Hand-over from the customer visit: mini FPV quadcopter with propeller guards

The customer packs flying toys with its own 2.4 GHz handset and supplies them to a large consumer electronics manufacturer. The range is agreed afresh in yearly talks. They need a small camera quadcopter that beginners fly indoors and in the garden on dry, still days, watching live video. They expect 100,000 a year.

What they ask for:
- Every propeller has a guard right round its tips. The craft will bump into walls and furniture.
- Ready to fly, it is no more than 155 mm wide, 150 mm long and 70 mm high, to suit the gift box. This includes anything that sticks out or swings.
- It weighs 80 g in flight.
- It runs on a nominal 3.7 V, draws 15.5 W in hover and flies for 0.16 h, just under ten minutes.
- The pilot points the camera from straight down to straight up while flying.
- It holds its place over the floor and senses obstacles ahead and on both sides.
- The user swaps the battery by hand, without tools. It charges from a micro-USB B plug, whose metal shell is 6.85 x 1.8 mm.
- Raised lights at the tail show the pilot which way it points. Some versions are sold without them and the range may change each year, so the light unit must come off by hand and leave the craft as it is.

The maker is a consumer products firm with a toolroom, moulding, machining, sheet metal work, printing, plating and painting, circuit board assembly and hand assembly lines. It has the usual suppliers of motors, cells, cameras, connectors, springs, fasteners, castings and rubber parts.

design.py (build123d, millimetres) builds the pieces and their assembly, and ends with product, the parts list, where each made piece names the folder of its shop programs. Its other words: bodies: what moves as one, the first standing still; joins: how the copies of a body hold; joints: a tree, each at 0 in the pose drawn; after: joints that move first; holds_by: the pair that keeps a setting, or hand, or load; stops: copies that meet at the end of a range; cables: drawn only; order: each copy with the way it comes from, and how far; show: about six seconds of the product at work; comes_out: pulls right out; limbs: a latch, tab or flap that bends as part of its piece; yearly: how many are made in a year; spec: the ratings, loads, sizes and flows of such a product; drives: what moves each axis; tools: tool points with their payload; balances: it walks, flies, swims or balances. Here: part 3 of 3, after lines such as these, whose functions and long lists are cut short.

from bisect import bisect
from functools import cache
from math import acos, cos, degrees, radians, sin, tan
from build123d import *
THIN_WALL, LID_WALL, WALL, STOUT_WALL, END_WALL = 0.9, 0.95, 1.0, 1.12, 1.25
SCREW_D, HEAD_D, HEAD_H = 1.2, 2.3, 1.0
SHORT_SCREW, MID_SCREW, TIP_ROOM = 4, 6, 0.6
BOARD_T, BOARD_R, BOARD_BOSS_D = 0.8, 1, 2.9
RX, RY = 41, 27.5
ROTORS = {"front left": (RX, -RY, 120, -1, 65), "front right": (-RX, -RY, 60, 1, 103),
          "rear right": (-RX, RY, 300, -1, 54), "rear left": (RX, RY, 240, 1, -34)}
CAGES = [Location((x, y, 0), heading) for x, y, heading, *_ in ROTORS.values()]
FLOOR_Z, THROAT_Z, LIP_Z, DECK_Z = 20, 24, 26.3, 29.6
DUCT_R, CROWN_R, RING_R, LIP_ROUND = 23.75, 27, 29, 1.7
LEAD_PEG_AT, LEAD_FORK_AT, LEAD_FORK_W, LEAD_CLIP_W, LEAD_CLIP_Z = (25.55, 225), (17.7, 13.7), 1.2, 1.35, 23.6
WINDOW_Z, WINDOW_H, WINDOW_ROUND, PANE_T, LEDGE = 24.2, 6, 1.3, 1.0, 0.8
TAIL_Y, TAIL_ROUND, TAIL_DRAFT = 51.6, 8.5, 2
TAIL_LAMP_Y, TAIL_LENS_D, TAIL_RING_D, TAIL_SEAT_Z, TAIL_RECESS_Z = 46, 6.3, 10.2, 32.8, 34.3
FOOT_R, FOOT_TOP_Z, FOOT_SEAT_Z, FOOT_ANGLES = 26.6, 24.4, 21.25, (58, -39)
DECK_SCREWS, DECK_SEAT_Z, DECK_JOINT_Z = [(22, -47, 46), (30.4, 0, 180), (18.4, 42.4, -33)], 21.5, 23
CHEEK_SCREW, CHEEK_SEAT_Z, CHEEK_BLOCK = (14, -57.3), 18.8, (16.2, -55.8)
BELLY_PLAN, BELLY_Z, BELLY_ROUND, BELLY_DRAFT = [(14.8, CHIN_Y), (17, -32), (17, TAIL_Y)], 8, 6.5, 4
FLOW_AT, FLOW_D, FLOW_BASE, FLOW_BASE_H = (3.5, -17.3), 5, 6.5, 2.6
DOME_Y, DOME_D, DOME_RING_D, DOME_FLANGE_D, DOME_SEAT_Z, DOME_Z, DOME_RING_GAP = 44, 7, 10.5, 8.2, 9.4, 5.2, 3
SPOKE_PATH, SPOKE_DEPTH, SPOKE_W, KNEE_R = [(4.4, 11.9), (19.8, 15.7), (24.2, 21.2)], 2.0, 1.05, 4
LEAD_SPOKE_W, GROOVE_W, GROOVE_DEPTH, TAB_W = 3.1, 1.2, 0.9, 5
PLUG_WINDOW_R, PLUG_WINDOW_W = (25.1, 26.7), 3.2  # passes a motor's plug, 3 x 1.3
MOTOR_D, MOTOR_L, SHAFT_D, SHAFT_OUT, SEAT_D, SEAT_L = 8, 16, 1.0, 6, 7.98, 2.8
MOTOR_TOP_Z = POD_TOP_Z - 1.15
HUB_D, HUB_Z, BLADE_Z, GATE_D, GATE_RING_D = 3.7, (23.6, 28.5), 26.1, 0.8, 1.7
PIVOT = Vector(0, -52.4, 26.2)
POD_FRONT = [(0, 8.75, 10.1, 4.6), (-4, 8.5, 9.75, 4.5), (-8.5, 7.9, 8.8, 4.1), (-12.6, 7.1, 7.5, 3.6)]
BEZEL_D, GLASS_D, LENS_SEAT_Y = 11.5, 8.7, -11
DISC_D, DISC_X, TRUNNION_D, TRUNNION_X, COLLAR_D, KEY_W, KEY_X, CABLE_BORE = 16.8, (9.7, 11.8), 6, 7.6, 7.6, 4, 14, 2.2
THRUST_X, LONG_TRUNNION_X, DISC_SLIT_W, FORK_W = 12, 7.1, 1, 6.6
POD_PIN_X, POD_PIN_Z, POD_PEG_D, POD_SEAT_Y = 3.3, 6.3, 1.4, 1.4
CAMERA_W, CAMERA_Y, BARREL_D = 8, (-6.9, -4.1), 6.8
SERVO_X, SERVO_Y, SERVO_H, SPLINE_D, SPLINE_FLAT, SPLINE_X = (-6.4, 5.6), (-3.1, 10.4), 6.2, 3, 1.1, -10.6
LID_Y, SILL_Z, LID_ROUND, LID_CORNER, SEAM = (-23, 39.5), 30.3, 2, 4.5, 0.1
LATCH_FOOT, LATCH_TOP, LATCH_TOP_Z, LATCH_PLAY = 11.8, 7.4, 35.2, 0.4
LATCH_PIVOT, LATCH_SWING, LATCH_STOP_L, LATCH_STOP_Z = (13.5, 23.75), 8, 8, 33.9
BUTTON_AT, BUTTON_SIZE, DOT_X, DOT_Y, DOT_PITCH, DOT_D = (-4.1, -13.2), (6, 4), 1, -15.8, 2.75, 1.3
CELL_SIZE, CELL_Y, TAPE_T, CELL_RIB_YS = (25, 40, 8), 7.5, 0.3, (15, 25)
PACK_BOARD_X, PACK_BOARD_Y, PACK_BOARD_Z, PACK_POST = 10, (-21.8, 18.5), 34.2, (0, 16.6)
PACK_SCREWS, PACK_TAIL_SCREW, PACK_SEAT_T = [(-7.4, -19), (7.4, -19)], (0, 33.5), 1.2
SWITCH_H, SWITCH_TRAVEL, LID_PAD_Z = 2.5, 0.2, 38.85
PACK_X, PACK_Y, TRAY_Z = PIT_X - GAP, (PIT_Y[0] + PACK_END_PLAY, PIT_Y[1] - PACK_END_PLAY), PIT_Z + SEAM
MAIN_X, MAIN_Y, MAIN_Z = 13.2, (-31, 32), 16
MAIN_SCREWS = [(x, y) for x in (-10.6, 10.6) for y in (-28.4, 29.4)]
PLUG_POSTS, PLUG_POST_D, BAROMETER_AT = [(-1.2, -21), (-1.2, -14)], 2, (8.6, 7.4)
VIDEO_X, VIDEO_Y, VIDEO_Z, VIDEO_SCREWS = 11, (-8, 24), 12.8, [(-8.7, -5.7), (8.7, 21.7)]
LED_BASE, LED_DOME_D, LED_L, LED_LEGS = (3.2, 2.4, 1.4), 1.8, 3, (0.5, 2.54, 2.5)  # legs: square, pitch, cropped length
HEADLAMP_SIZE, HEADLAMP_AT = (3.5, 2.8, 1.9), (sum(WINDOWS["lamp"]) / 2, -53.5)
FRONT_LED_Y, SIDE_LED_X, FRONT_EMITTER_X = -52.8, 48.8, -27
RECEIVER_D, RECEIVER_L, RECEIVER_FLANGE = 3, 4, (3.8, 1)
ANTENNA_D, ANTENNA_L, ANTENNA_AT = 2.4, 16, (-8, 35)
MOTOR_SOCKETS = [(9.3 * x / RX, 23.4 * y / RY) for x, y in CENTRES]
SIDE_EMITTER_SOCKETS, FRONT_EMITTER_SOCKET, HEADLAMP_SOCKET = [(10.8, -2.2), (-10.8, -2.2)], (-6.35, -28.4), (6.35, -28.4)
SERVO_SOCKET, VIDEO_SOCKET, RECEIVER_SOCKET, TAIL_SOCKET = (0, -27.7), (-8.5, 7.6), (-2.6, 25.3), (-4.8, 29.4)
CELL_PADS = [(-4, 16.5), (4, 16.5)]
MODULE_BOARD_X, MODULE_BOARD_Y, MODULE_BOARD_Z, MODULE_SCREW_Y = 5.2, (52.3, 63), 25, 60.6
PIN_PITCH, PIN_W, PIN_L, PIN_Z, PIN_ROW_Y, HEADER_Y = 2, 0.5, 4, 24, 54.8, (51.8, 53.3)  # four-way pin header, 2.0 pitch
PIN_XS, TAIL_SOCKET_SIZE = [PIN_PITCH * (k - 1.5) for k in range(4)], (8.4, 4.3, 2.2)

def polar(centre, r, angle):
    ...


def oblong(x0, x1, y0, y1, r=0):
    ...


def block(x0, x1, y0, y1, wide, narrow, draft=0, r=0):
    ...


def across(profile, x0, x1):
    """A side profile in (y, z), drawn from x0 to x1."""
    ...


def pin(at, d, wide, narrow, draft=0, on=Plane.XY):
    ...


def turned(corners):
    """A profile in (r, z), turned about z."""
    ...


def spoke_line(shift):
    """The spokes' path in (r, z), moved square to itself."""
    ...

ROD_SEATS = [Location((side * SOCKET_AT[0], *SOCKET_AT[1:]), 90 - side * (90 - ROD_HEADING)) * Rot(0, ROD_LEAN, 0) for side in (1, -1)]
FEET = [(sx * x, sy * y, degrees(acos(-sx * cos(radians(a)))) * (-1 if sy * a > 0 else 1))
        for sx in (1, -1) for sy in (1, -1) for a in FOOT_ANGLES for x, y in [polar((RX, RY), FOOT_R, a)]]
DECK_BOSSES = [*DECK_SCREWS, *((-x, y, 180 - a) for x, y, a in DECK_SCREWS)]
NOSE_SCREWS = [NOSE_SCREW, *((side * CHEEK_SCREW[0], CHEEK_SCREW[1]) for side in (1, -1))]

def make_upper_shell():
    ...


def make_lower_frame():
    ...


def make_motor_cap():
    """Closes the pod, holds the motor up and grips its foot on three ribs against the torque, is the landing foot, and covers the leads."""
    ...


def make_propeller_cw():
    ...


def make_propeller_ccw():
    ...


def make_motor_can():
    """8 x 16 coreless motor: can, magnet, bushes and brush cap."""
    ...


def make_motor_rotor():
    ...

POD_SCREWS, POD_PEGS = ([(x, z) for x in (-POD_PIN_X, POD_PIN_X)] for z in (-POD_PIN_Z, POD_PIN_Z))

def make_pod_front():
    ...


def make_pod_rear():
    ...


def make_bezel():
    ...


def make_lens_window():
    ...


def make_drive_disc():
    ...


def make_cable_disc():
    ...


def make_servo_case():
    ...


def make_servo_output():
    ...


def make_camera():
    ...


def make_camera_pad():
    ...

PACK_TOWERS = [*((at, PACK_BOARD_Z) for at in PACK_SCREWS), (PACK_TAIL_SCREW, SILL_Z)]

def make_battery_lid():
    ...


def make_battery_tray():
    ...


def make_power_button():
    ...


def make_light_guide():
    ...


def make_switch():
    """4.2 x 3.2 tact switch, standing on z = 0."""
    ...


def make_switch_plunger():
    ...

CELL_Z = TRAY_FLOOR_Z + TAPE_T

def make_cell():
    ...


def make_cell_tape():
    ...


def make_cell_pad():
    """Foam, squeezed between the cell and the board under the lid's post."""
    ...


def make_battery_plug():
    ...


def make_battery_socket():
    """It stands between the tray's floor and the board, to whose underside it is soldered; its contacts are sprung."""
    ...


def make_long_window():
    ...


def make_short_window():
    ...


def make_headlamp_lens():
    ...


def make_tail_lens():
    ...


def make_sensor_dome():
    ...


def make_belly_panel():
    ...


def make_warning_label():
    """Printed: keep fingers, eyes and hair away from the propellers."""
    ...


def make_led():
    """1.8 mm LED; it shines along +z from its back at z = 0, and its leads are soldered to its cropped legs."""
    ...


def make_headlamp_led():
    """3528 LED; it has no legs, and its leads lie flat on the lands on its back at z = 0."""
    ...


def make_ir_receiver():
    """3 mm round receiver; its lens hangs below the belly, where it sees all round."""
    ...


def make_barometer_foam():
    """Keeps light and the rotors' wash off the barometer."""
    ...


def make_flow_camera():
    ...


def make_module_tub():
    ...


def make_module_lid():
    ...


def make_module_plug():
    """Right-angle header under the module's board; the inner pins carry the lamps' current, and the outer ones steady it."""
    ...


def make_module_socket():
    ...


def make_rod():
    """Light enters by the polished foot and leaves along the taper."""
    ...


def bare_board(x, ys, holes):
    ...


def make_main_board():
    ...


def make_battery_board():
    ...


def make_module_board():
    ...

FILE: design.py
def make_video_module():
    """Bought WiFi video unit: board, encoder under it, radio shield and four sockets on top."""
    with BuildPart() as unit:
        add(bare_board(VIDEO_X, VIDEO_Y, VIDEO_SCREWS))
        add([block(-4.5, 4.5, 3, 12, 0, -1), block(-9.5, -1, 11, 21, BOARD_T, BOARD_T + 1.4), block(3, 8, 6, 11, BOARD_T, BOARD_T + 1),
             block(-6, 1, VIDEO_Y[0], VIDEO_Y[0] + 3, BOARD_T, BOARD_T + 1.2), block(2.5, 9.5, VIDEO_Y[0], VIDEO_Y[0] + 3, BOARD_T, BOARD_T + 1.2),
             block(-VIDEO_X, 3 - VIDEO_X, -1, 5, BOARD_T, BOARD_T + 1.4), pin((-4, VIDEO_Y[1] - 1.5), 2, BOARD_T, BOARD_T + 1.2)])
    return unit.part


def make_antenna():
    with BuildPart() as sleeve:
        add(across(oblong(-ANTENNA_D / 2, ANTENNA_D / 2, 0, ANTENNA_D, 0.8), 0, ANTENNA_L))
    return sleeve.part


def make_screw(length):
    with BuildPart() as screw:
        add(turned([(0, -length), (0.1 * SCREW_D, -length), (SCREW_D / 2, 0.8 * SCREW_D - length), (SCREW_D / 2, 0), (HEAD_D / 2, 0),
                    (HEAD_D / 2, 0.58 * HEAD_H), (0.34 * HEAD_D, HEAD_H), (0, HEAD_H)]))
        with BuildSketch(Plane.XY.offset(HEAD_H)):
            Rectangle(SCREW_D, SCREW_D / 4)
            Rectangle(SCREW_D / 4, SCREW_D)
        extrude(amount=-HEAD_H / 2, mode=Mode.SUBTRACT)
    return screw.part


if __name__ == "__main__":
    here, pivot, upward = Location(), Location(PIVOT), Rot(180, 0, 0)
    lens_seat = Location(PIVOT + Vector(0, LENS_SEAT_Y, 0), (90, 0, 0))
    can, rotor, cap, rod, led = make_motor_can(), make_motor_rotor(), make_motor_cap(), make_rod(), make_led()
    cw, ccw = make_propeller_cw(), make_propeller_ccw()
    short, mid = make_screw(SHORT_SCREW), make_screw(MID_SCREW)
    assembly = Compound(children=[
        here * make_lower_frame(),  # Lower frame-1
        here * make_upper_shell(),  # Upper shell-1
        *[cage * can for cage in CAGES],  # Motor
        *[cage * rotor for cage in CAGES],  # Motor rotor
        *[cage * cap for cage in CAGES],  # Motor cap
        *[Location((x, y, 0), angle) * cw for x, y, _, hand, angle in ROTORS.values() if hand < 0],  # Propeller CW
        *[Location((x, y, 0), angle) * ccw for x, y, _, hand, angle in ROTORS.values() if hand > 0],  # Propeller CCW
        pivot * make_pod_front(),  # Pod front-1
        pivot * make_pod_rear(),  # Pod rear-1
        lens_seat * make_bezel(),  # Lens bezel-1
        lens_seat * make_lens_window(),  # Lens window-1
        pivot * make_camera(),  # Camera-1
        pivot * make_camera_pad(),  # Camera pad-1
        pivot * make_servo_case(),  # Tilt servo-1
        pivot * make_servo_output(),  # Tilt servo output-1
        pivot * make_drive_disc(),  # Drive disc-1
        pivot * make_cable_disc(),  # Cable disc-1
        *[pivot * Location((x, POD_SEAT_Y, z), (-90, 0, 0)) * mid for x, z in POD_SCREWS],  # Pod screw
        here * make_battery_tray(),  # Battery tray-1
        here * make_battery_lid(),  # Battery lid-1
        here * make_power_button(),  # Power button-1
        here * make_light_guide(),  # Light guide-1
        Pos(*BUTTON_AT, PACK_BOARD_Z + BOARD_T) * make_switch(),  # Tact switch-1
        Pos(*BUTTON_AT, PACK_BOARD_Z + BOARD_T) * make_switch_plunger(),  # Switch plunger-1
        here * make_cell(),  # Cell-1
        here * make_cell_tape(),  # Cell tape-1
        here * make_cell_pad(),  # Cell pad-1

        here * make_battery_socket(),  # Battery socket-1
        here * make_battery_plug(),  # Battery plug-1
        Pos(0, 0, PACK_BOARD_Z) * make_battery_board(),  # Battery board-1
        *[Pos(*at, z - PACK_SEAT_T) * upward * mid for at, z in PACK_TOWERS],  # Pack screw
        Pos(0, 0, MAIN_Z) * make_main_board(),  # Main board-1
        Pos(*BAROMETER_AT, MAIN_Z + BOARD_T) * make_barometer_foam(),  # Barometer foam-1
        Pos(0, 0, VIDEO_Z) * make_video_module(),  # Video module-1
        *[Pos(x, y, z + BOARD_T) * short for places, z in ((VIDEO_SCREWS, VIDEO_Z), (MAIN_SCREWS, MAIN_Z)) for x, y in places],  # Board screw
        Pos(*ANTENNA_AT, BELLY_Z + STOUT_WALL) * make_antenna(),  # WiFi antenna-1
        Pos(*FLOW_AT, 0) * make_flow_camera(),  # Flow camera-1
        here * make_belly_panel(),  # Belly panel-1
        here * make_warning_label(),  # Warning label-1
        Pos(0, DOME_Y, 0) * make_sensor_dome(),  # Sensor dome-1
        Pos(0, DOME_Y, DOME_SEAT_Z + WALL) * make_ir_receiver(),  # IR receiver-1
        Location((FRONT_EMITTER_X, FRONT_LED_Y, WINDOW_Z), (90, 0, 0)) * led,  # IR emitter-1
        *[Location((side * SIDE_LED_X, 0, WINDOW_Z), side * 90) * Rot(90, 0, 0) * led for side in (1, -1)],  # IR emitter
        Location((*HEADLAMP_AT, WINDOW_Z), (90, 0, 0)) * make_headlamp_led(),  # Headlamp LED-1
        Pos(0, TAIL_LAMP_Y, TAIL_SEAT_Z - WALL - LED_BASE[2]) * led,  # White LED-1
        here * make_long_window(),  # Long window-1
        here * make_short_window(),  # Short window-1
        here * make_headlamp_lens(),  # Headlamp lens-1
        Pos(0, TAIL_LAMP_Y, TAIL_SEAT_Z) * make_tail_lens(),  # Tail lens-1
        *[Pos(x, y, FOOT_SEAT_Z) * upward * mid for x, y, _ in FEET],  # Foot screw
        *[Pos(at[0], at[1], z) * upward * mid for places, z in ((DECK_BOSSES, DECK_SEAT_Z), (NOSE_SCREWS, CHEEK_SEAT_Z)) for at in places],  # Shell screw
        here * make_module_tub(),  # Module tub-1
        here * make_module_lid(),  # Module lid-1
        Pos(0, 0, MODULE_BOARD_Z) * make_module_board(),  # Module board-1
        here * make_module_plug(),  # Module plug-1
        here * make_module_socket(),  # Module socket-1
        Pos(0, MODULE_SCREW_Y, MODULE_BOARD_Z - 1.2) * upward * mid,  # Module screw-1
        *[seat * rod for seat in ROD_SEATS],  # Light rod
    ])

GREY, BLACK, SMOKE = "#77787b plastic", "#1c1c1d plastic", "#0b0b0d plastic"
MOULDED = {"Upper shell": ("ABS", GREY), "Lower frame": ("ABS", GREY), "Motor cap": ("PP", GREY),
           "Propeller CW": ("PP", "#48484a plastic"), "Propeller CCW": ("PP", "#48484a plastic"),
           "Pod front": ("ABS", BLACK), "Pod rear": ("ABS", BLACK), "Lens bezel": ("ABS", "chrome"), "Lens window": ("PC", "#232a3d plastic"),
           "Drive disc": ("PP", GREY), "Cable disc": ("PP", GREY), "Battery tray": ("ABS", GREY), "Battery lid": ("ABS", GREY),
           "Power button": ("ABS", GREY), "Light guide": ("PC", "white plastic"), "Belly panel": ("PC", SMOKE), "Sensor dome": ("PC", SMOKE),
           "Long window": ("PC", SMOKE), "Short window": ("PC", SMOKE), "Headlamp lens": ("PC", "clear"), "Tail lens": ("PC", "clear"),
           "Module tub": ("ABS", GREY), "Module lid": ("ABS", GREY), "Light rod": ("PC", "clear")}
MOTOR = "coreless brushed motor 8 x 16, 3.7 V 2.5 A, 70000 rpm unloaded, 0.38 ohm, 1 mm shaft, leads with a Pico-EZmate plug"
SERVO = "micro servo 1.7 g, 3.7 V, 180 deg, 7.5 mN m, lead with a JST SH plug"
SWITCH = "tact switch PTS810 4.2 x 3.2 x 2.5, 50 mA"
folder = lambda name: name.lower().replace(" ", "_")
screw = lambda length: {"bought": f"TAPPING {SCREW_D}x{length}", "finish": "blackened steel"}
pieces = {
    **{name: {"folder": folder(name), "material": material, "finish": finish} for name, (material, finish) in MOULDED.items()},
    **{name: {"folder": folder(name), "material": "FR4", "finish": "green plastic"} for name in ("Main board", "Battery board", "Module board")},
    "Motor": {"bought": MOTOR, "material": "steel", "finish": "nickel", "grams": 3.22},
    "Motor rotor": {"bought": MOTOR, "material": "steel", "finish": "steel", "grams": 0.12},
    "Tilt servo": {"bought": SERVO, "material": "ABS", "finish": "blue plastic", "grams": 1.6},
    "Tilt servo output": {"bought": SERVO, "material": "acetal (POM)", "finish": "white plastic", "grams": 0.1},
    "Camera": {"bought": "camera module 8 x 8, 2 megapixels, USB, 3.3 V, with its four-core lead", "finish": BLACK, "grams": 0.5},
    "Camera pad": {"bought": "self-adhesive foam pad 6 x 5 x 1.5", "material": "foam", "finish": "black foam", "grams": 0.01},
    "Flow camera": {"bought": "optical flow camera module 6.5 x 6.5, 2.8 V, with its flex", "finish": BLACK, "grams": 0.2},
    "Barometer foam": {"bought": "self-adhesive open-cell foam cap 4.6 x 4.2 x 3", "material": "foam", "finish": "black foam", "grams": 0.005},
    "Warning label": {"bought": "self-adhesive vinyl label 17 x 8 x 0.15, printed with the warning about fingers, eyes and hair", "finish": "white plastic",
                      "grams": 0.03},
    "Video module": {"bought": "WiFi video and optical flow module 22 x 32, 3.7 V 1 W", "finish": "blue plastic", "grams": 1.8},
    "WiFi antenna": {"bought": "2.4 GHz sleeve antenna with coaxial lead", "finish": BLACK, "grams": 0.2},
    "Cell": {"bought": "lithium polymer pouch cell 802540, 3.7 V 700 mAh 25C", "finish": "aluminium", "grams": 17},
    "Cell tape": {"bought": "double-sided adhesive tape 16 x 30 x 0.3", "finish": "white plastic", "grams": 0.05},
    "Cell pad": {"bought": "self-adhesive foam pad 12 x 8 x 2.5", "material": "foam", "finish": "black foam", "grams": 0.02},
    "Battery plug": {"bought": "two-blade battery plug, 4 mm pitch, 15 A, board mount", "finish": BLACK, "grams": 0.3},
    "Battery socket": {"bought": "two-blade battery socket with sprung contacts, 4 mm pitch, 15 A, surface mount", "finish": BLACK, "grams": 0.45},
    "Module plug": {"bought": "right-angle pin header, 4 ways, 2.0 pitch, surface mount", "finish": BLACK, "grams": 0.1},
    "Module socket": {"bought": "socket strip with sprung contacts, 4 ways, 2.0 pitch, solder tags", "finish": BLACK, "grams": 0.12},
    "Tact switch": {"bought": SWITCH, "finish": "steel", "grams": 0.05},
    "Switch plunger": {"bought": SWITCH, "finish": BLACK, "grams": 0.01},
    "Headlamp LED": {"bought": "white LED 3528, 3 V 20 mA, prewired", "finish": "white plastic", "grams": 0.03},
    "White LED": {"bought": "white LED 1.8 mm, 3 V 20 mA, prewired", "finish": "white plastic", "grams": 0.04},
    "IR emitter": {"bought": "infrared LED 1.8 mm, 940 nm, 1.3 V 50 mA, prewired", "finish": "#3a3550 plastic", "grams": 0.04},
    "IR receiver": {"bought": "infrared receiver 3 mm round, 38 kHz, 3 V, prewired", "finish": BLACK, "grams": 0.1},
    **{f"{place} screw": screw(MID_SCREW) for place in ("Foot", "Shell", "Pod", "Module", "Pack")}, "Board screw": screw(SHORT_SCREW)}


def copies(name, count, first=1):
    return [f"{name}-{k}" for k in range(first, first + count)]


def cable(d, colour, points, on_camera=0, body="frame"):
    """A lead through points on a body; the first on_camera of them turn with the pod."""
    points = [Vector(p) for p in points]
    ways = [((b - p).normalized() if b != p else Vector()) + ((p - a).normalized() if a != p else Vector())
            for a, p, b in zip([points[0], *points], points, [*points[1:], points[-1]])]
    return {"d": d, "finish": f"{colour} rubber",
            "through": [["camera" if k < on_camera else body, [round(v, 2) for v in p], [round(v, 3) for v in way.normalized()]]
                        for k, (p, way) in enumerate(zip(points, ways))]}


MAIN_TOP = MAIN_Z + BOARD_T
MOTOR_LEAD_D, LAMP_LEAD_D, FLEX_T, COAX_D = 0.56, 0.4, 0.2, 0.8  # motor leads are AWG 28
MOTOR_PLUG_PITCH, LAMP_PLUG_PITCH, LAMP_PLUG_H = 1.2, 0.8, 2.6  # Molex Pico-EZmate and JST SUR


def into(socket, shift, way):
    """The last bend of a lead that comes from the side given, down into a top-entry plug."""
    x, y = socket[0] + shift[0], socket[1] + shift[1]
    return [(x + 1.6 * way[0], y + 1.6 * way[1], MAIN_TOP + LAMP_PLUG_H + 1.9), (x + 0.2 * way[0], y + 0.2 * way[1], MAIN_TOP + LAMP_PLUG_H + 1),
            (x, y, MAIN_TOP + LAMP_PLUG_H)]


def web_way(sx, sy, peg_z, fork_z, shift):
    """Round the peg that stands between the waist's wall and a duct, through the fork and in under the battery well."""
    (r, angle), (x, y) = LEAD_PEG_AT, LEAD_FORK_AT
    way = [(*polar((RX, RY), r + 0.98, angle), peg_z), (*polar((RX, RY), r + 0.8, angle - 7), (peg_z + fork_z) / 2), (x + 1.3, y + shift - 0.2, fork_z),
           (x, y + shift, fork_z), (x - 1.8, y + shift, fork_z)]
    return [(sx * x, sy * y, z) for x, y, z in way]


def motor_lead(cage, socket, pole, colour):
    sx, sy, s = cage.position.X / RX, cage.position.Y / RY, pole - 0.5
    (r0, z0, _), (r1, z1, _), (r2, z2, _) = spoke_line(GROOVE_DEPTH / 2 - SPOKE_DEPTH / 2)
    bottom, pair_t, z = MOTOR_TOP_Z - MOTOR_L, s * (MOTOR_LEAD_D + 0.02), 22.4 + 0.6 * pole
    groove = [(1.6, bottom), (3.2, bottom - 0.6), (4.75, bottom + 1), (4.8, z0 - 1.4), (5.3, z0 + 0.05), (7, z0 + 0.64), ((r0 + r1) / 2, (z0 + z1) / 2),
              (r1 - 2, z1 - 0.55), (r1 + 1.45, z1 + 1.6), (r2 - 0.7, z2 - 0.85), (PLUG_WINDOW_R[0] + 0.1, FLOOR_Z + 1)]
    way = [*((r, pair_t, h) for r, h in groove), (PLUG_WINDOW_R[0] + 0.8, pair_t - 0.6, z - 0.2), (PLUG_WINDOW_R[0] + 1, -TAB_W / 2 - 0.3, z)]
    end_y = abs(socket[1]) + s * sx * sy * MOTOR_PLUG_PITCH
    inside = [(14.4 + 0.6 * s, LEAD_FORK_AT[1] + 2.2, 20.4), (14.7 - 0.6 * s, 20, 18.6), (13.8, end_y - 0.6, MAIN_TOP + 1), (abs(socket[0]) + 2.2, end_y, MAIN_TOP + 0.9)]
    return cable(MOTOR_LEAD_D, colour, [*((cage * Pos(r, t * sx * sy, h)).position for r, t, h in way), *web_way(sx, sy, z - 0.8, 21.35, -pair_t),
                                        *((sx * x, sy * y, h) for x, y, h in inside)])


def side_emitter_lead(side, socket, pole, colour):
    s, z, leg_x = pole - 0.5, 23.6 + 0.45 * pole, SIDE_LED_X - LED_LEGS[2]
    return cable(LAMP_LEAD_D, colour, [(side * leg_x, s * LED_LEGS[1], WINDOW_Z), (side * (leg_x - 2), s * LED_LEGS[1] * 0.8, WINDOW_Z), (side * 38, s / 2 - 0.5, z),
                                       (side * 32.5, -2.2, z), (side * 28.5, -4, z), *web_way(side, -1, z - 0.85, 21.95, s / 2), (side * 14.2, -11.8 + s / 2, 21.8),
                                       *into(socket, (0, s * LAMP_PLUG_PITCH), (0.3 * side, -1))])


def nose_way(side, z, shift=0):
    """Behind a cheek, between the bay's wall and a duct."""
    return [(side * (16.4 + shift), -48, z), (side * (15.4 + shift), -41, z - 0.8), (side * (14 + shift), -36, z - 1.8)]


def front_lead(x, y, pitch, socket, pole, colour):
    """From a leg or land on the back of a lamp behind the front windows."""
    side, s = (1 if x > 0 else -1), pole - 0.5
    z = WINDOW_Z - 0.7 * pole
    return cable(LAMP_LEAD_D, colour, [(x + side * s * pitch, y, WINDOW_Z), (x - side * (pitch / 2 + 1.5), y, z), (side * 20.5, min(y, -51), z),
                                       *nose_way(side, z, 0.9), (side * 10, -32.6, z - 2), *into(socket, (s * LAMP_PLUG_PITCH, 0), (0.5 * side, -0.9))])


def through_pivot(k):
    """Core k of seven, in the cable disc's bore."""
    y, z = polar((0, 0), (LAMP_LEAD_D + 0.1) * bool(k), 60 * k)
    return [PIVOT + Vector(x, y, z) for x in (LONG_TRUNNION_X + 0.7, KEY_X - 0.2)]


def tail_lead(start, k, colour):
    """The tail lamp and the module's socket share one plug. It hangs in the battery well as the shell comes down, and is plugged from there."""
    s = k - 1.5
    return cable(LAMP_LEAD_D, colour, [*start, (s / 2 - 2, 42, 20.6), (s / 2 - 3.4, 38.5, 16), (s / 2 - 4.4, 34.6, 17.4),
                                       *into(TAIL_SOCKET, (s * LAMP_PLUG_PITCH, 0), (0, 1))])


def tail_leads(pole, colour):
    leg_x, leg_z = (pole - 0.5) * LED_LEGS[1], TAIL_SEAT_Z - WALL - LED_BASE[2] - LED_LEGS[2]
    tag_x, tag_y = PIN_XS[1 + pole], TAIL_Y - SEAM - TAIL_SOCKET_SIZE[1]
    return [tail_lead([(leg_x, TAIL_LAMP_Y, leg_z), (leg_x / 2 - 1.5, TAIL_LAMP_Y - 1.2, leg_z - 2.4)], pole, colour),
            tail_lead([(tag_x, tag_y, PIN_Z), (tag_x / 2, tag_y - 2.4, PIN_Z - 0.6)], 2 + pole, colour)]


def cell_tab(pole, colour):
    """Folded over the cell, onto its land on top of the board."""
    (x, y), end_y = CELL_PADS[pole], CELL_Y + CELL_SIZE[1] / 2
    return cable(FLEX_T, colour, [(x, end_y, CELL_Z + 6), (x, end_y + 1.5, CELL_Z + 7.5), (x, end_y - 1, CELL_Z + 9),
                                  (x, PACK_BOARD_Y[1] + 1.5, PACK_BOARD_Z + 1.1), (x, y, PACK_BOARD_Z + BOARD_T)], body="pack")


def receiver_lead(k, colour):
    s = k - 1
    return cable(LAMP_LEAD_D, colour, [(1.3 * s, DOME_Y, DOME_SEAT_Z + WALL + RECEIVER_FLANGE[1]), (0.6 * s + 0.5, DOME_Y - 2, 15.5), (s / 2 + 0.6, 36, 19),
                                       (s / 2 + 0.2, 30, 21), *into(RECEIVER_SOCKET, (s * LAMP_PLUG_PITCH, 0), (0.4, 0.9))])


def servo_lead(k, colour):
    z, x, y = 0.5 * (k - 1), SERVO_SOCKET[0] + k - 1, SERVO_SOCKET[1] + 0.4
    return cable(LAMP_LEAD_D, colour, [PIVOT + Vector(SERVO_X[1], 2.2, z), PIVOT + Vector(SERVO_X[1] + 0.9, 1.1, z), *through_pivot((5, 6, 1)[k]),
                                       PIVOT + Vector(KEY_X + 1.5, 2, z), *nose_way(1, 25.5 + z, -0.6), (9, -33, 24.5 + z), (x + 2, -29.5, 25 + z),
                                       (x, y, MAIN_TOP + 6.3), (x, y, MAIN_TOP + 4.3)], 2)


def camera_lead(k, colour):
    """Round cores, which twist inside the hollow trunnion as the pod tilts."""
    z = 0.44 * (k - 1.5)
    return cable(LAMP_LEAD_D, colour, [PIVOT + Vector(CAMERA_W / 2, -5.5, z), PIVOT + Vector(6, -4.2, z), PIVOT + Vector(6.3, -1.5, z),
                                       *through_pivot((4, 3, 0, 2)[k]), PIVOT + Vector(KEY_X + 2.4, 1.5, z), *nose_way(1, 25.5 + z, 0.1),
                                       (13.4, -33.6 + z, 18), (8, -32.8 + z, 14.2), (6.2 + z, -26, 14.2),
                                       (6 + 2 * z, VIDEO_Y[0], VIDEO_Z + BOARD_T + 0.6)], 3)


def video_lead(k, colour):
    x = VIDEO_SOCKET[0] + k - 1.5
    return cable(LAMP_LEAD_D, colour, [(-VIDEO_X, 0.5 + k, VIDEO_Z + BOARD_T + 0.7), (-13.4, 0.6 + 0.8 * k, 14.6), (-14.6, 1 + 0.6 * k, 16.6),
                                       (-13.2, 1.8 + 0.4 * k, MAIN_TOP + 2.4), (x - 0.8, 2.6, MAIN_TOP + 2), (x, VIDEO_SOCKET[1] - 2.6, MAIN_TOP + 1.5)])


# Supply rails
#   Cell, 3.7 V 700 mAh, good for 17.5 A; the craft takes 5.5 A in hover and 12.6 A at most. Tabs to the battery board (guard that trips at about 19 A
#     and resets, 20 A fuse, thermistor, button, output switch), then by the 15 A socket and plug to the main board as VBAT.
#   VBAT: four motors on CSD16327Q3 low-side switches with freewheel diodes, 1.9 A each in hover. The controller reads a shunt under each
#     switch through an amplifier, holds each motor to 3 A, and stops all four when one reaches that at under half drive for 0.2 s, which is a jam.
#   VBAT through a 0.5 A resettable fuse: tilt servo 0.2 A (pulse from the controller, its potentiometer is inside it) and four lamps 0.05 A.
#   VBAT through another: video module 0.3 A (serial link), which feeds both cameras.
#   3.0 V, 0.25 A regulator: controller, radio, inertial chip, barometer, the shunts' amplifiers, infrared emitters and receiver.
#   Stop: the pack's button opens the output switch and so cuts every drive. There are no brakes and no fans.
# Every lead to the main board ends in a keyed plug.
THREE_CORES, FOUR_CORES = ("red", "black", "yellow"), ("red", "black", "yellow", "green")
cables = [
    *(motor_lead(cage, socket, pole, (("red", "blue") if rotor[3] < 0 else ("white", "black"))[pole])
      for cage, socket, rotor in zip(CAGES, MOTOR_SOCKETS, ROTORS.values()) for pole in (0, 1)),
    *(lead for pole, colour in enumerate(("red", "black")) for lead in (
        *(side_emitter_lead(side, socket, pole, colour) for side, socket in zip((1, -1), SIDE_EMITTER_SOCKETS)),
        front_lead(FRONT_EMITTER_X, FRONT_LED_Y + LED_LEGS[2], LED_LEGS[1], FRONT_EMITTER_SOCKET, pole, colour),
        front_lead(HEADLAMP_AT[0], HEADLAMP_AT[1] + LAMP_LEAD_D / 2, 2.2, HEADLAMP_SOCKET, pole, colour),
        *tail_leads(pole, colour), cell_tab(pole, colour))),
    *(lead(k, colour) for lead in (receiver_lead, servo_lead) for k, colour in enumerate(THREE_CORES)),
    *(lead(k, colour) for lead in (camera_lead, video_lead) for k, colour in enumerate(FOUR_CORES)),
    # the flow camera's flex and the antenna's lead
    cable(FLEX_T, "orange", [(FLOW_AT[0], FLOW_AT[1] + FLOW_BASE / 2, 10.6), (2.2, -11.8, 12), (-2.5, -9.6, 14),
                             (-2.5, VIDEO_Y[0], VIDEO_Z + BOARD_T + 0.6)]),
    cable(COAX_D, "grey", [(-4, VIDEO_Y[1] - 0.5, VIDEO_Z + BOARD_T + 0.7), (-4.5, 27, 14), (-6, 31, 12.3),
                           (-6.5, ANTENNA_AT[1] - ANTENNA_D / 2, BELLY_Z + STOUT_WALL + 1.4)])]

DOWN, UP, AHEAD, BEHIND = [0, 0, -1], [0, 0, 1], [0, -1, 0], [0, 1, 0]
put = lambda names, side, travel: {"put": names if isinstance(names, list) else [names], "from": side, "travel": travel}
PROPELLERS = dict(zip(ROTORS, ("Propeller CW-1", "Propeller CCW-1", "Propeller CW-2", "Propeller CCW-2")))
EMITTERS = [*copies("IR emitter", 3), "Headlamp LED-1"]
PANES = ["Long window-1", "Short window-1", "Headlamp lens-1"]
LATCHES = {"left latch": 1, "right latch": -1}
spin = lambda turns: {name: 360 * turns * rotor[3] for name, rotor in ROTORS.items()}

product = {
    "name": "Ducted camera quadcopter",
    "yearly": 100000,
    "pieces": pieces,
    "bodies": {"frame": ["Lower frame-1"],
               **{f"{name} rotor": [f"Motor rotor-{k}", PROPELLERS[name]] for k, name in enumerate(ROTORS, 1)},
               "camera": ["Pod front-1", "Pod rear-1", "Lens bezel-1", "Lens window-1", "Camera-1", "Camera pad-1", "Tilt servo-1", *copies("Pod screw", 2)],
               "pack": ["Battery tray-1", "Battery lid-1", "Light guide-1", "Battery board-1", "Tact switch-1", "Battery socket-1", "Cell-1",
                        "Cell tape-1", "Cell pad-1", *copies("Pack screw", len(PACK_TOWERS))],
               # The button lies loose between lid and plunger, and the switch's spring returns both; they move as one
               "button": ["Power button-1", "Switch plunger-1"]},
    # Tape, foam pads, label and antenna stick by their own adhesive, listed as glue. The module's snap is a ramped detent that lets go at about 9 N;
    # its leaf stays bent, and holds the module against the tail.
    "joins": [*([motor, "Lower frame-1", "press"] for motor in copies("Motor", 4)),
              *([cap, "Lower frame-1", "snap"] for cap in copies("Motor cap", 4)),
              *([PROPELLERS[name], f"Motor rotor-{k}", "press"] for k, name in enumerate(ROTORS, 1)),
              *([part, "Lower frame-1", "glue"] for part in ("Belly panel-1", "Warning label-1", "Sensor dome-1", "Flow camera-1", "WiFi antenna-1", *EMITTERS)),
              *([part, "Upper shell-1", "glue"] for part in (*PANES, "Tail lens-1", "Module socket-1")),
              *([part, "Pod front-1", "glue"] for part in ("Lens bezel-1", "Lens window-1", "Camera-1")),
              *([rod, "Module tub-1", "glue"] for rod in copies("Light rod", 2)),
              ["IR receiver-1", "Sensor dome-1", "glue"], ["White LED-1", "Tail lens-1", "glue"], ["Camera pad-1", "Camera-1", "glue"],
              ["Tilt servo output-1", "Drive disc-1", "press"], ["Module tub-1", "Lower frame-1", "snap"],
              ["Barometer foam-1", "Main board-1", "glue"],
              ["Battery plug-1", "Main board-1", "solder"], ["Tact switch-1", "Battery board-1", "solder"],
              ["Battery socket-1", "Battery board-1", "solder"], ["Module plug-1", "Module board-1", "solder"],
              ["Power button-1", "Switch plunger-1", "rests"], ["Light guide-1", "Battery lid-1", "glue"],
              ["Cell tape-1", "Battery tray-1", "glue"], ["Cell-1", "Cell tape-1", "glue"], ["Cell pad-1", "Cell-1", "glue"]],
    "joints": [*({"name": name, "type": "hinge", "on": "frame", "moves": f"{name} rotor", "at": [x, y, BLADE_Z], "axis": UP}
                 for name, (x, y, *_) in ROTORS.items()),
               {"name": "tilt", "type": "hinge", "on": "frame", "moves": "camera", "at": list(PIVOT), "axis": [-1, 0, 0], "range": [-90, 90]},
               # The two hooks hold the pack home; the hand that pinches them free lifts it out
               {"name": "lift", "type": "slide", "on": "frame", "moves": "pack", "at": [0, 0, SILL_Z], "axis": UP, "range": [0, 25], "comes_out": True,
                "after": {name: LATCH_SWING for name in LATCHES}, "holds_by": "hand"},
               {"name": "press", "type": "slide", "on": "pack", "moves": "button", "at": [*BUTTON_AT, LID_PAD_Z], "axis": DOWN, "range": [0, SWITCH_TRAVEL],
                "holds_by": ["Tact switch-1", "Switch plunger-1"]}],
    # A latch bends along its arm and the strip of floor under it; it frees the pack at about 5 N, and then meets its stop in the lid
    "limbs": [{"name": name, "of": "Battery tray-1", "at": [side * LATCH_PIVOT[0], 0, LATCH_PIVOT[1]], "axis": [0, -side, 0], "range": [0, LATCH_SWING],
               "box": [[min(side * LATCH_PIVOT[0], side * DUCT_R), -LATCH_FOOT - 0.5, TRAY_Z - SEAM],
                       [max(side * LATCH_PIVOT[0], side * DUCT_R), LATCH_FOOT + 0.5, LATCH_TOP_Z + SEAM]]}
              for name, side in LATCHES.items()],
    "stops": [{"joint": name, "at": LATCH_SWING, "between": [name, "Battery lid-1"]} for name in LATCHES],
    # A rotor's speed is that of its motor unloaded, and its peak is the controller's 3 A limit at 0.5 mN m an ampere. It turns 31,000 rpm at
    # 0.9 mN m in hover, and 38,000 rpm flat out at 3.7 V, when the four lift 1.5 times the weight. The servo is slewed at 90 degrees a second.
    "drives": [*({"joint": name, "by": [f"Motor-{k}", f"Motor rotor-{k}"], "rated": 0.0012, "peak": 0.00145, "speed": 70000 * 6}
                 for k, name in enumerate(ROTORS, 1)),
               {"joint": "tilt", "by": ["Tilt servo output-1", "Tilt servo-1"], "rated": 0.005, "peak": 0.0075, "speed": 90}],
    "tools": [{"on": "Lens window-1", "at": list(PIVOT + Vector(0, POD_FRONT[-1][0], 0)), "payload_kg": 0}],
    "balances": True,
    "cables": cables,
    "order": [{"put": ["Lower frame-1"]},
              *(put([f"Motor-{k}", f"Motor rotor-{k}"], DOWN, 30) for k in range(1, 5)),
              put(copies("Motor cap", 4), DOWN, 20), put(["Belly panel-1", "Warning label-1"], DOWN, 8),
              put(["Sensor dome-1", "Flow camera-1", "WiFi antenna-1", *EMITTERS], UP, 25), put("IR receiver-1", UP, 22),
              put("Video module-1", UP, 20), put(copies("Board screw", 2), UP, 20),
              {"group": "pod", "steps": [{"put": ["Pod front-1"]}, put("Lens bezel-1", AHEAD, 5), put("Lens window-1", AHEAD, 5),
                                         put("Camera-1", BEHIND, 15), put("Camera pad-1", BEHIND, 8),
                                         put(["Tilt servo-1", "Tilt servo output-1"], BEHIND, 8), put("Pod rear-1", BEHIND, 15),
                                         put(copies("Pod screw", 2), BEHIND, 20),
                                         put("Drive disc-1", [-1, 0, 0], 8), put("Cable disc-1", [1, 0, 0], 8)]},
              # The camera is plugged into the video module before the main board covers it
              put("@pod", UP, 22),
              {"group": "flight controller", "steps": [{"put": ["Main board-1"]}, put(["Battery plug-1", "Barometer foam-1"], UP, 5)]},
              put("@flight controller", UP, 22), put(copies("Board screw", 4, 3), UP, 24),
              {"group": "top", "steps": [{"put": ["Upper shell-1"]}, put(PANES, AHEAD, 8), put("Tail lens-1", DOWN, 20), put("White LED-1", DOWN, 18),
                                         put("Module socket-1", DOWN, 10)]},
              put("@top", UP, 25), put([*copies("Foot screw", len(FEET)), *copies("Shell screw", len(DECK_BOSSES) + len(NOSE_SCREWS))], DOWN, 30),
              put(list(PROPELLERS.values()), UP, 22),
              {"group": "lamp board", "steps": [{"put": ["Module board-1"]}, put("Module plug-1", DOWN, 5)]},
              {"group": "module", "steps": [{"put": ["Module tub-1"]}, put("@lamp board", UP, 14), put("Module lid-1", UP, 12),
                                            put("Module screw-1", DOWN, 12),
                                            *(put(rod, [round(v, 4) for v in Plane(seat).z_dir], 12)
                                              for rod, seat in zip(copies("Light rod", 2), ROD_SEATS))]},
              put("@module", BEHIND, 14),
              {"group": "gauge", "steps": [{"put": ["Battery board-1"]}, put(["Tact switch-1", "Switch plunger-1"], UP, 5), put("Battery socket-1", DOWN, 5)]},
              {"group": "pack lid", "steps": [{"put": ["Battery lid-1"]}, put("Power button-1", DOWN, 15), put("Light guide-1", DOWN, 15)]},
              # The cell's tabs are soldered from above, with the board on its towers; the tray is then turned over into the lid
              {"group": "pack", "steps": [{"put": ["Battery tray-1"]}, put("Cell tape-1", UP, 14), put("Cell-1", UP, 14), put("Cell pad-1", UP, 8),
                                          put("@gauge", UP, 14), {"put": ["@pack lid"], "path": [[0, -0.6, 0], [0, 0, 12]]},
                                          put(copies("Pack screw", len(PACK_TOWERS)), DOWN, 18)]},
              put("@pack", UP, 25)],
    "show": [{"move": {"press": SWITCH_TRAVEL}, "seconds": 0.3}, {"light": True, "move": {**spin(2), "press": 0}, "seconds": 1},
             {"move": {**spin(8), "tilt": -90}, "seconds": 1.5, "steady": True},
             {"move": {**spin(16), "tilt": 90}, "seconds": 2, "steady": True}, {"move": {**spin(22), "tilt": 0}, "seconds": 1.5, "steady": True}],
    "spec": {"size": [140, 132, None], "grams": 80, "volts": 3.7, "watts": 15.5, "run_hours": 0.16}}
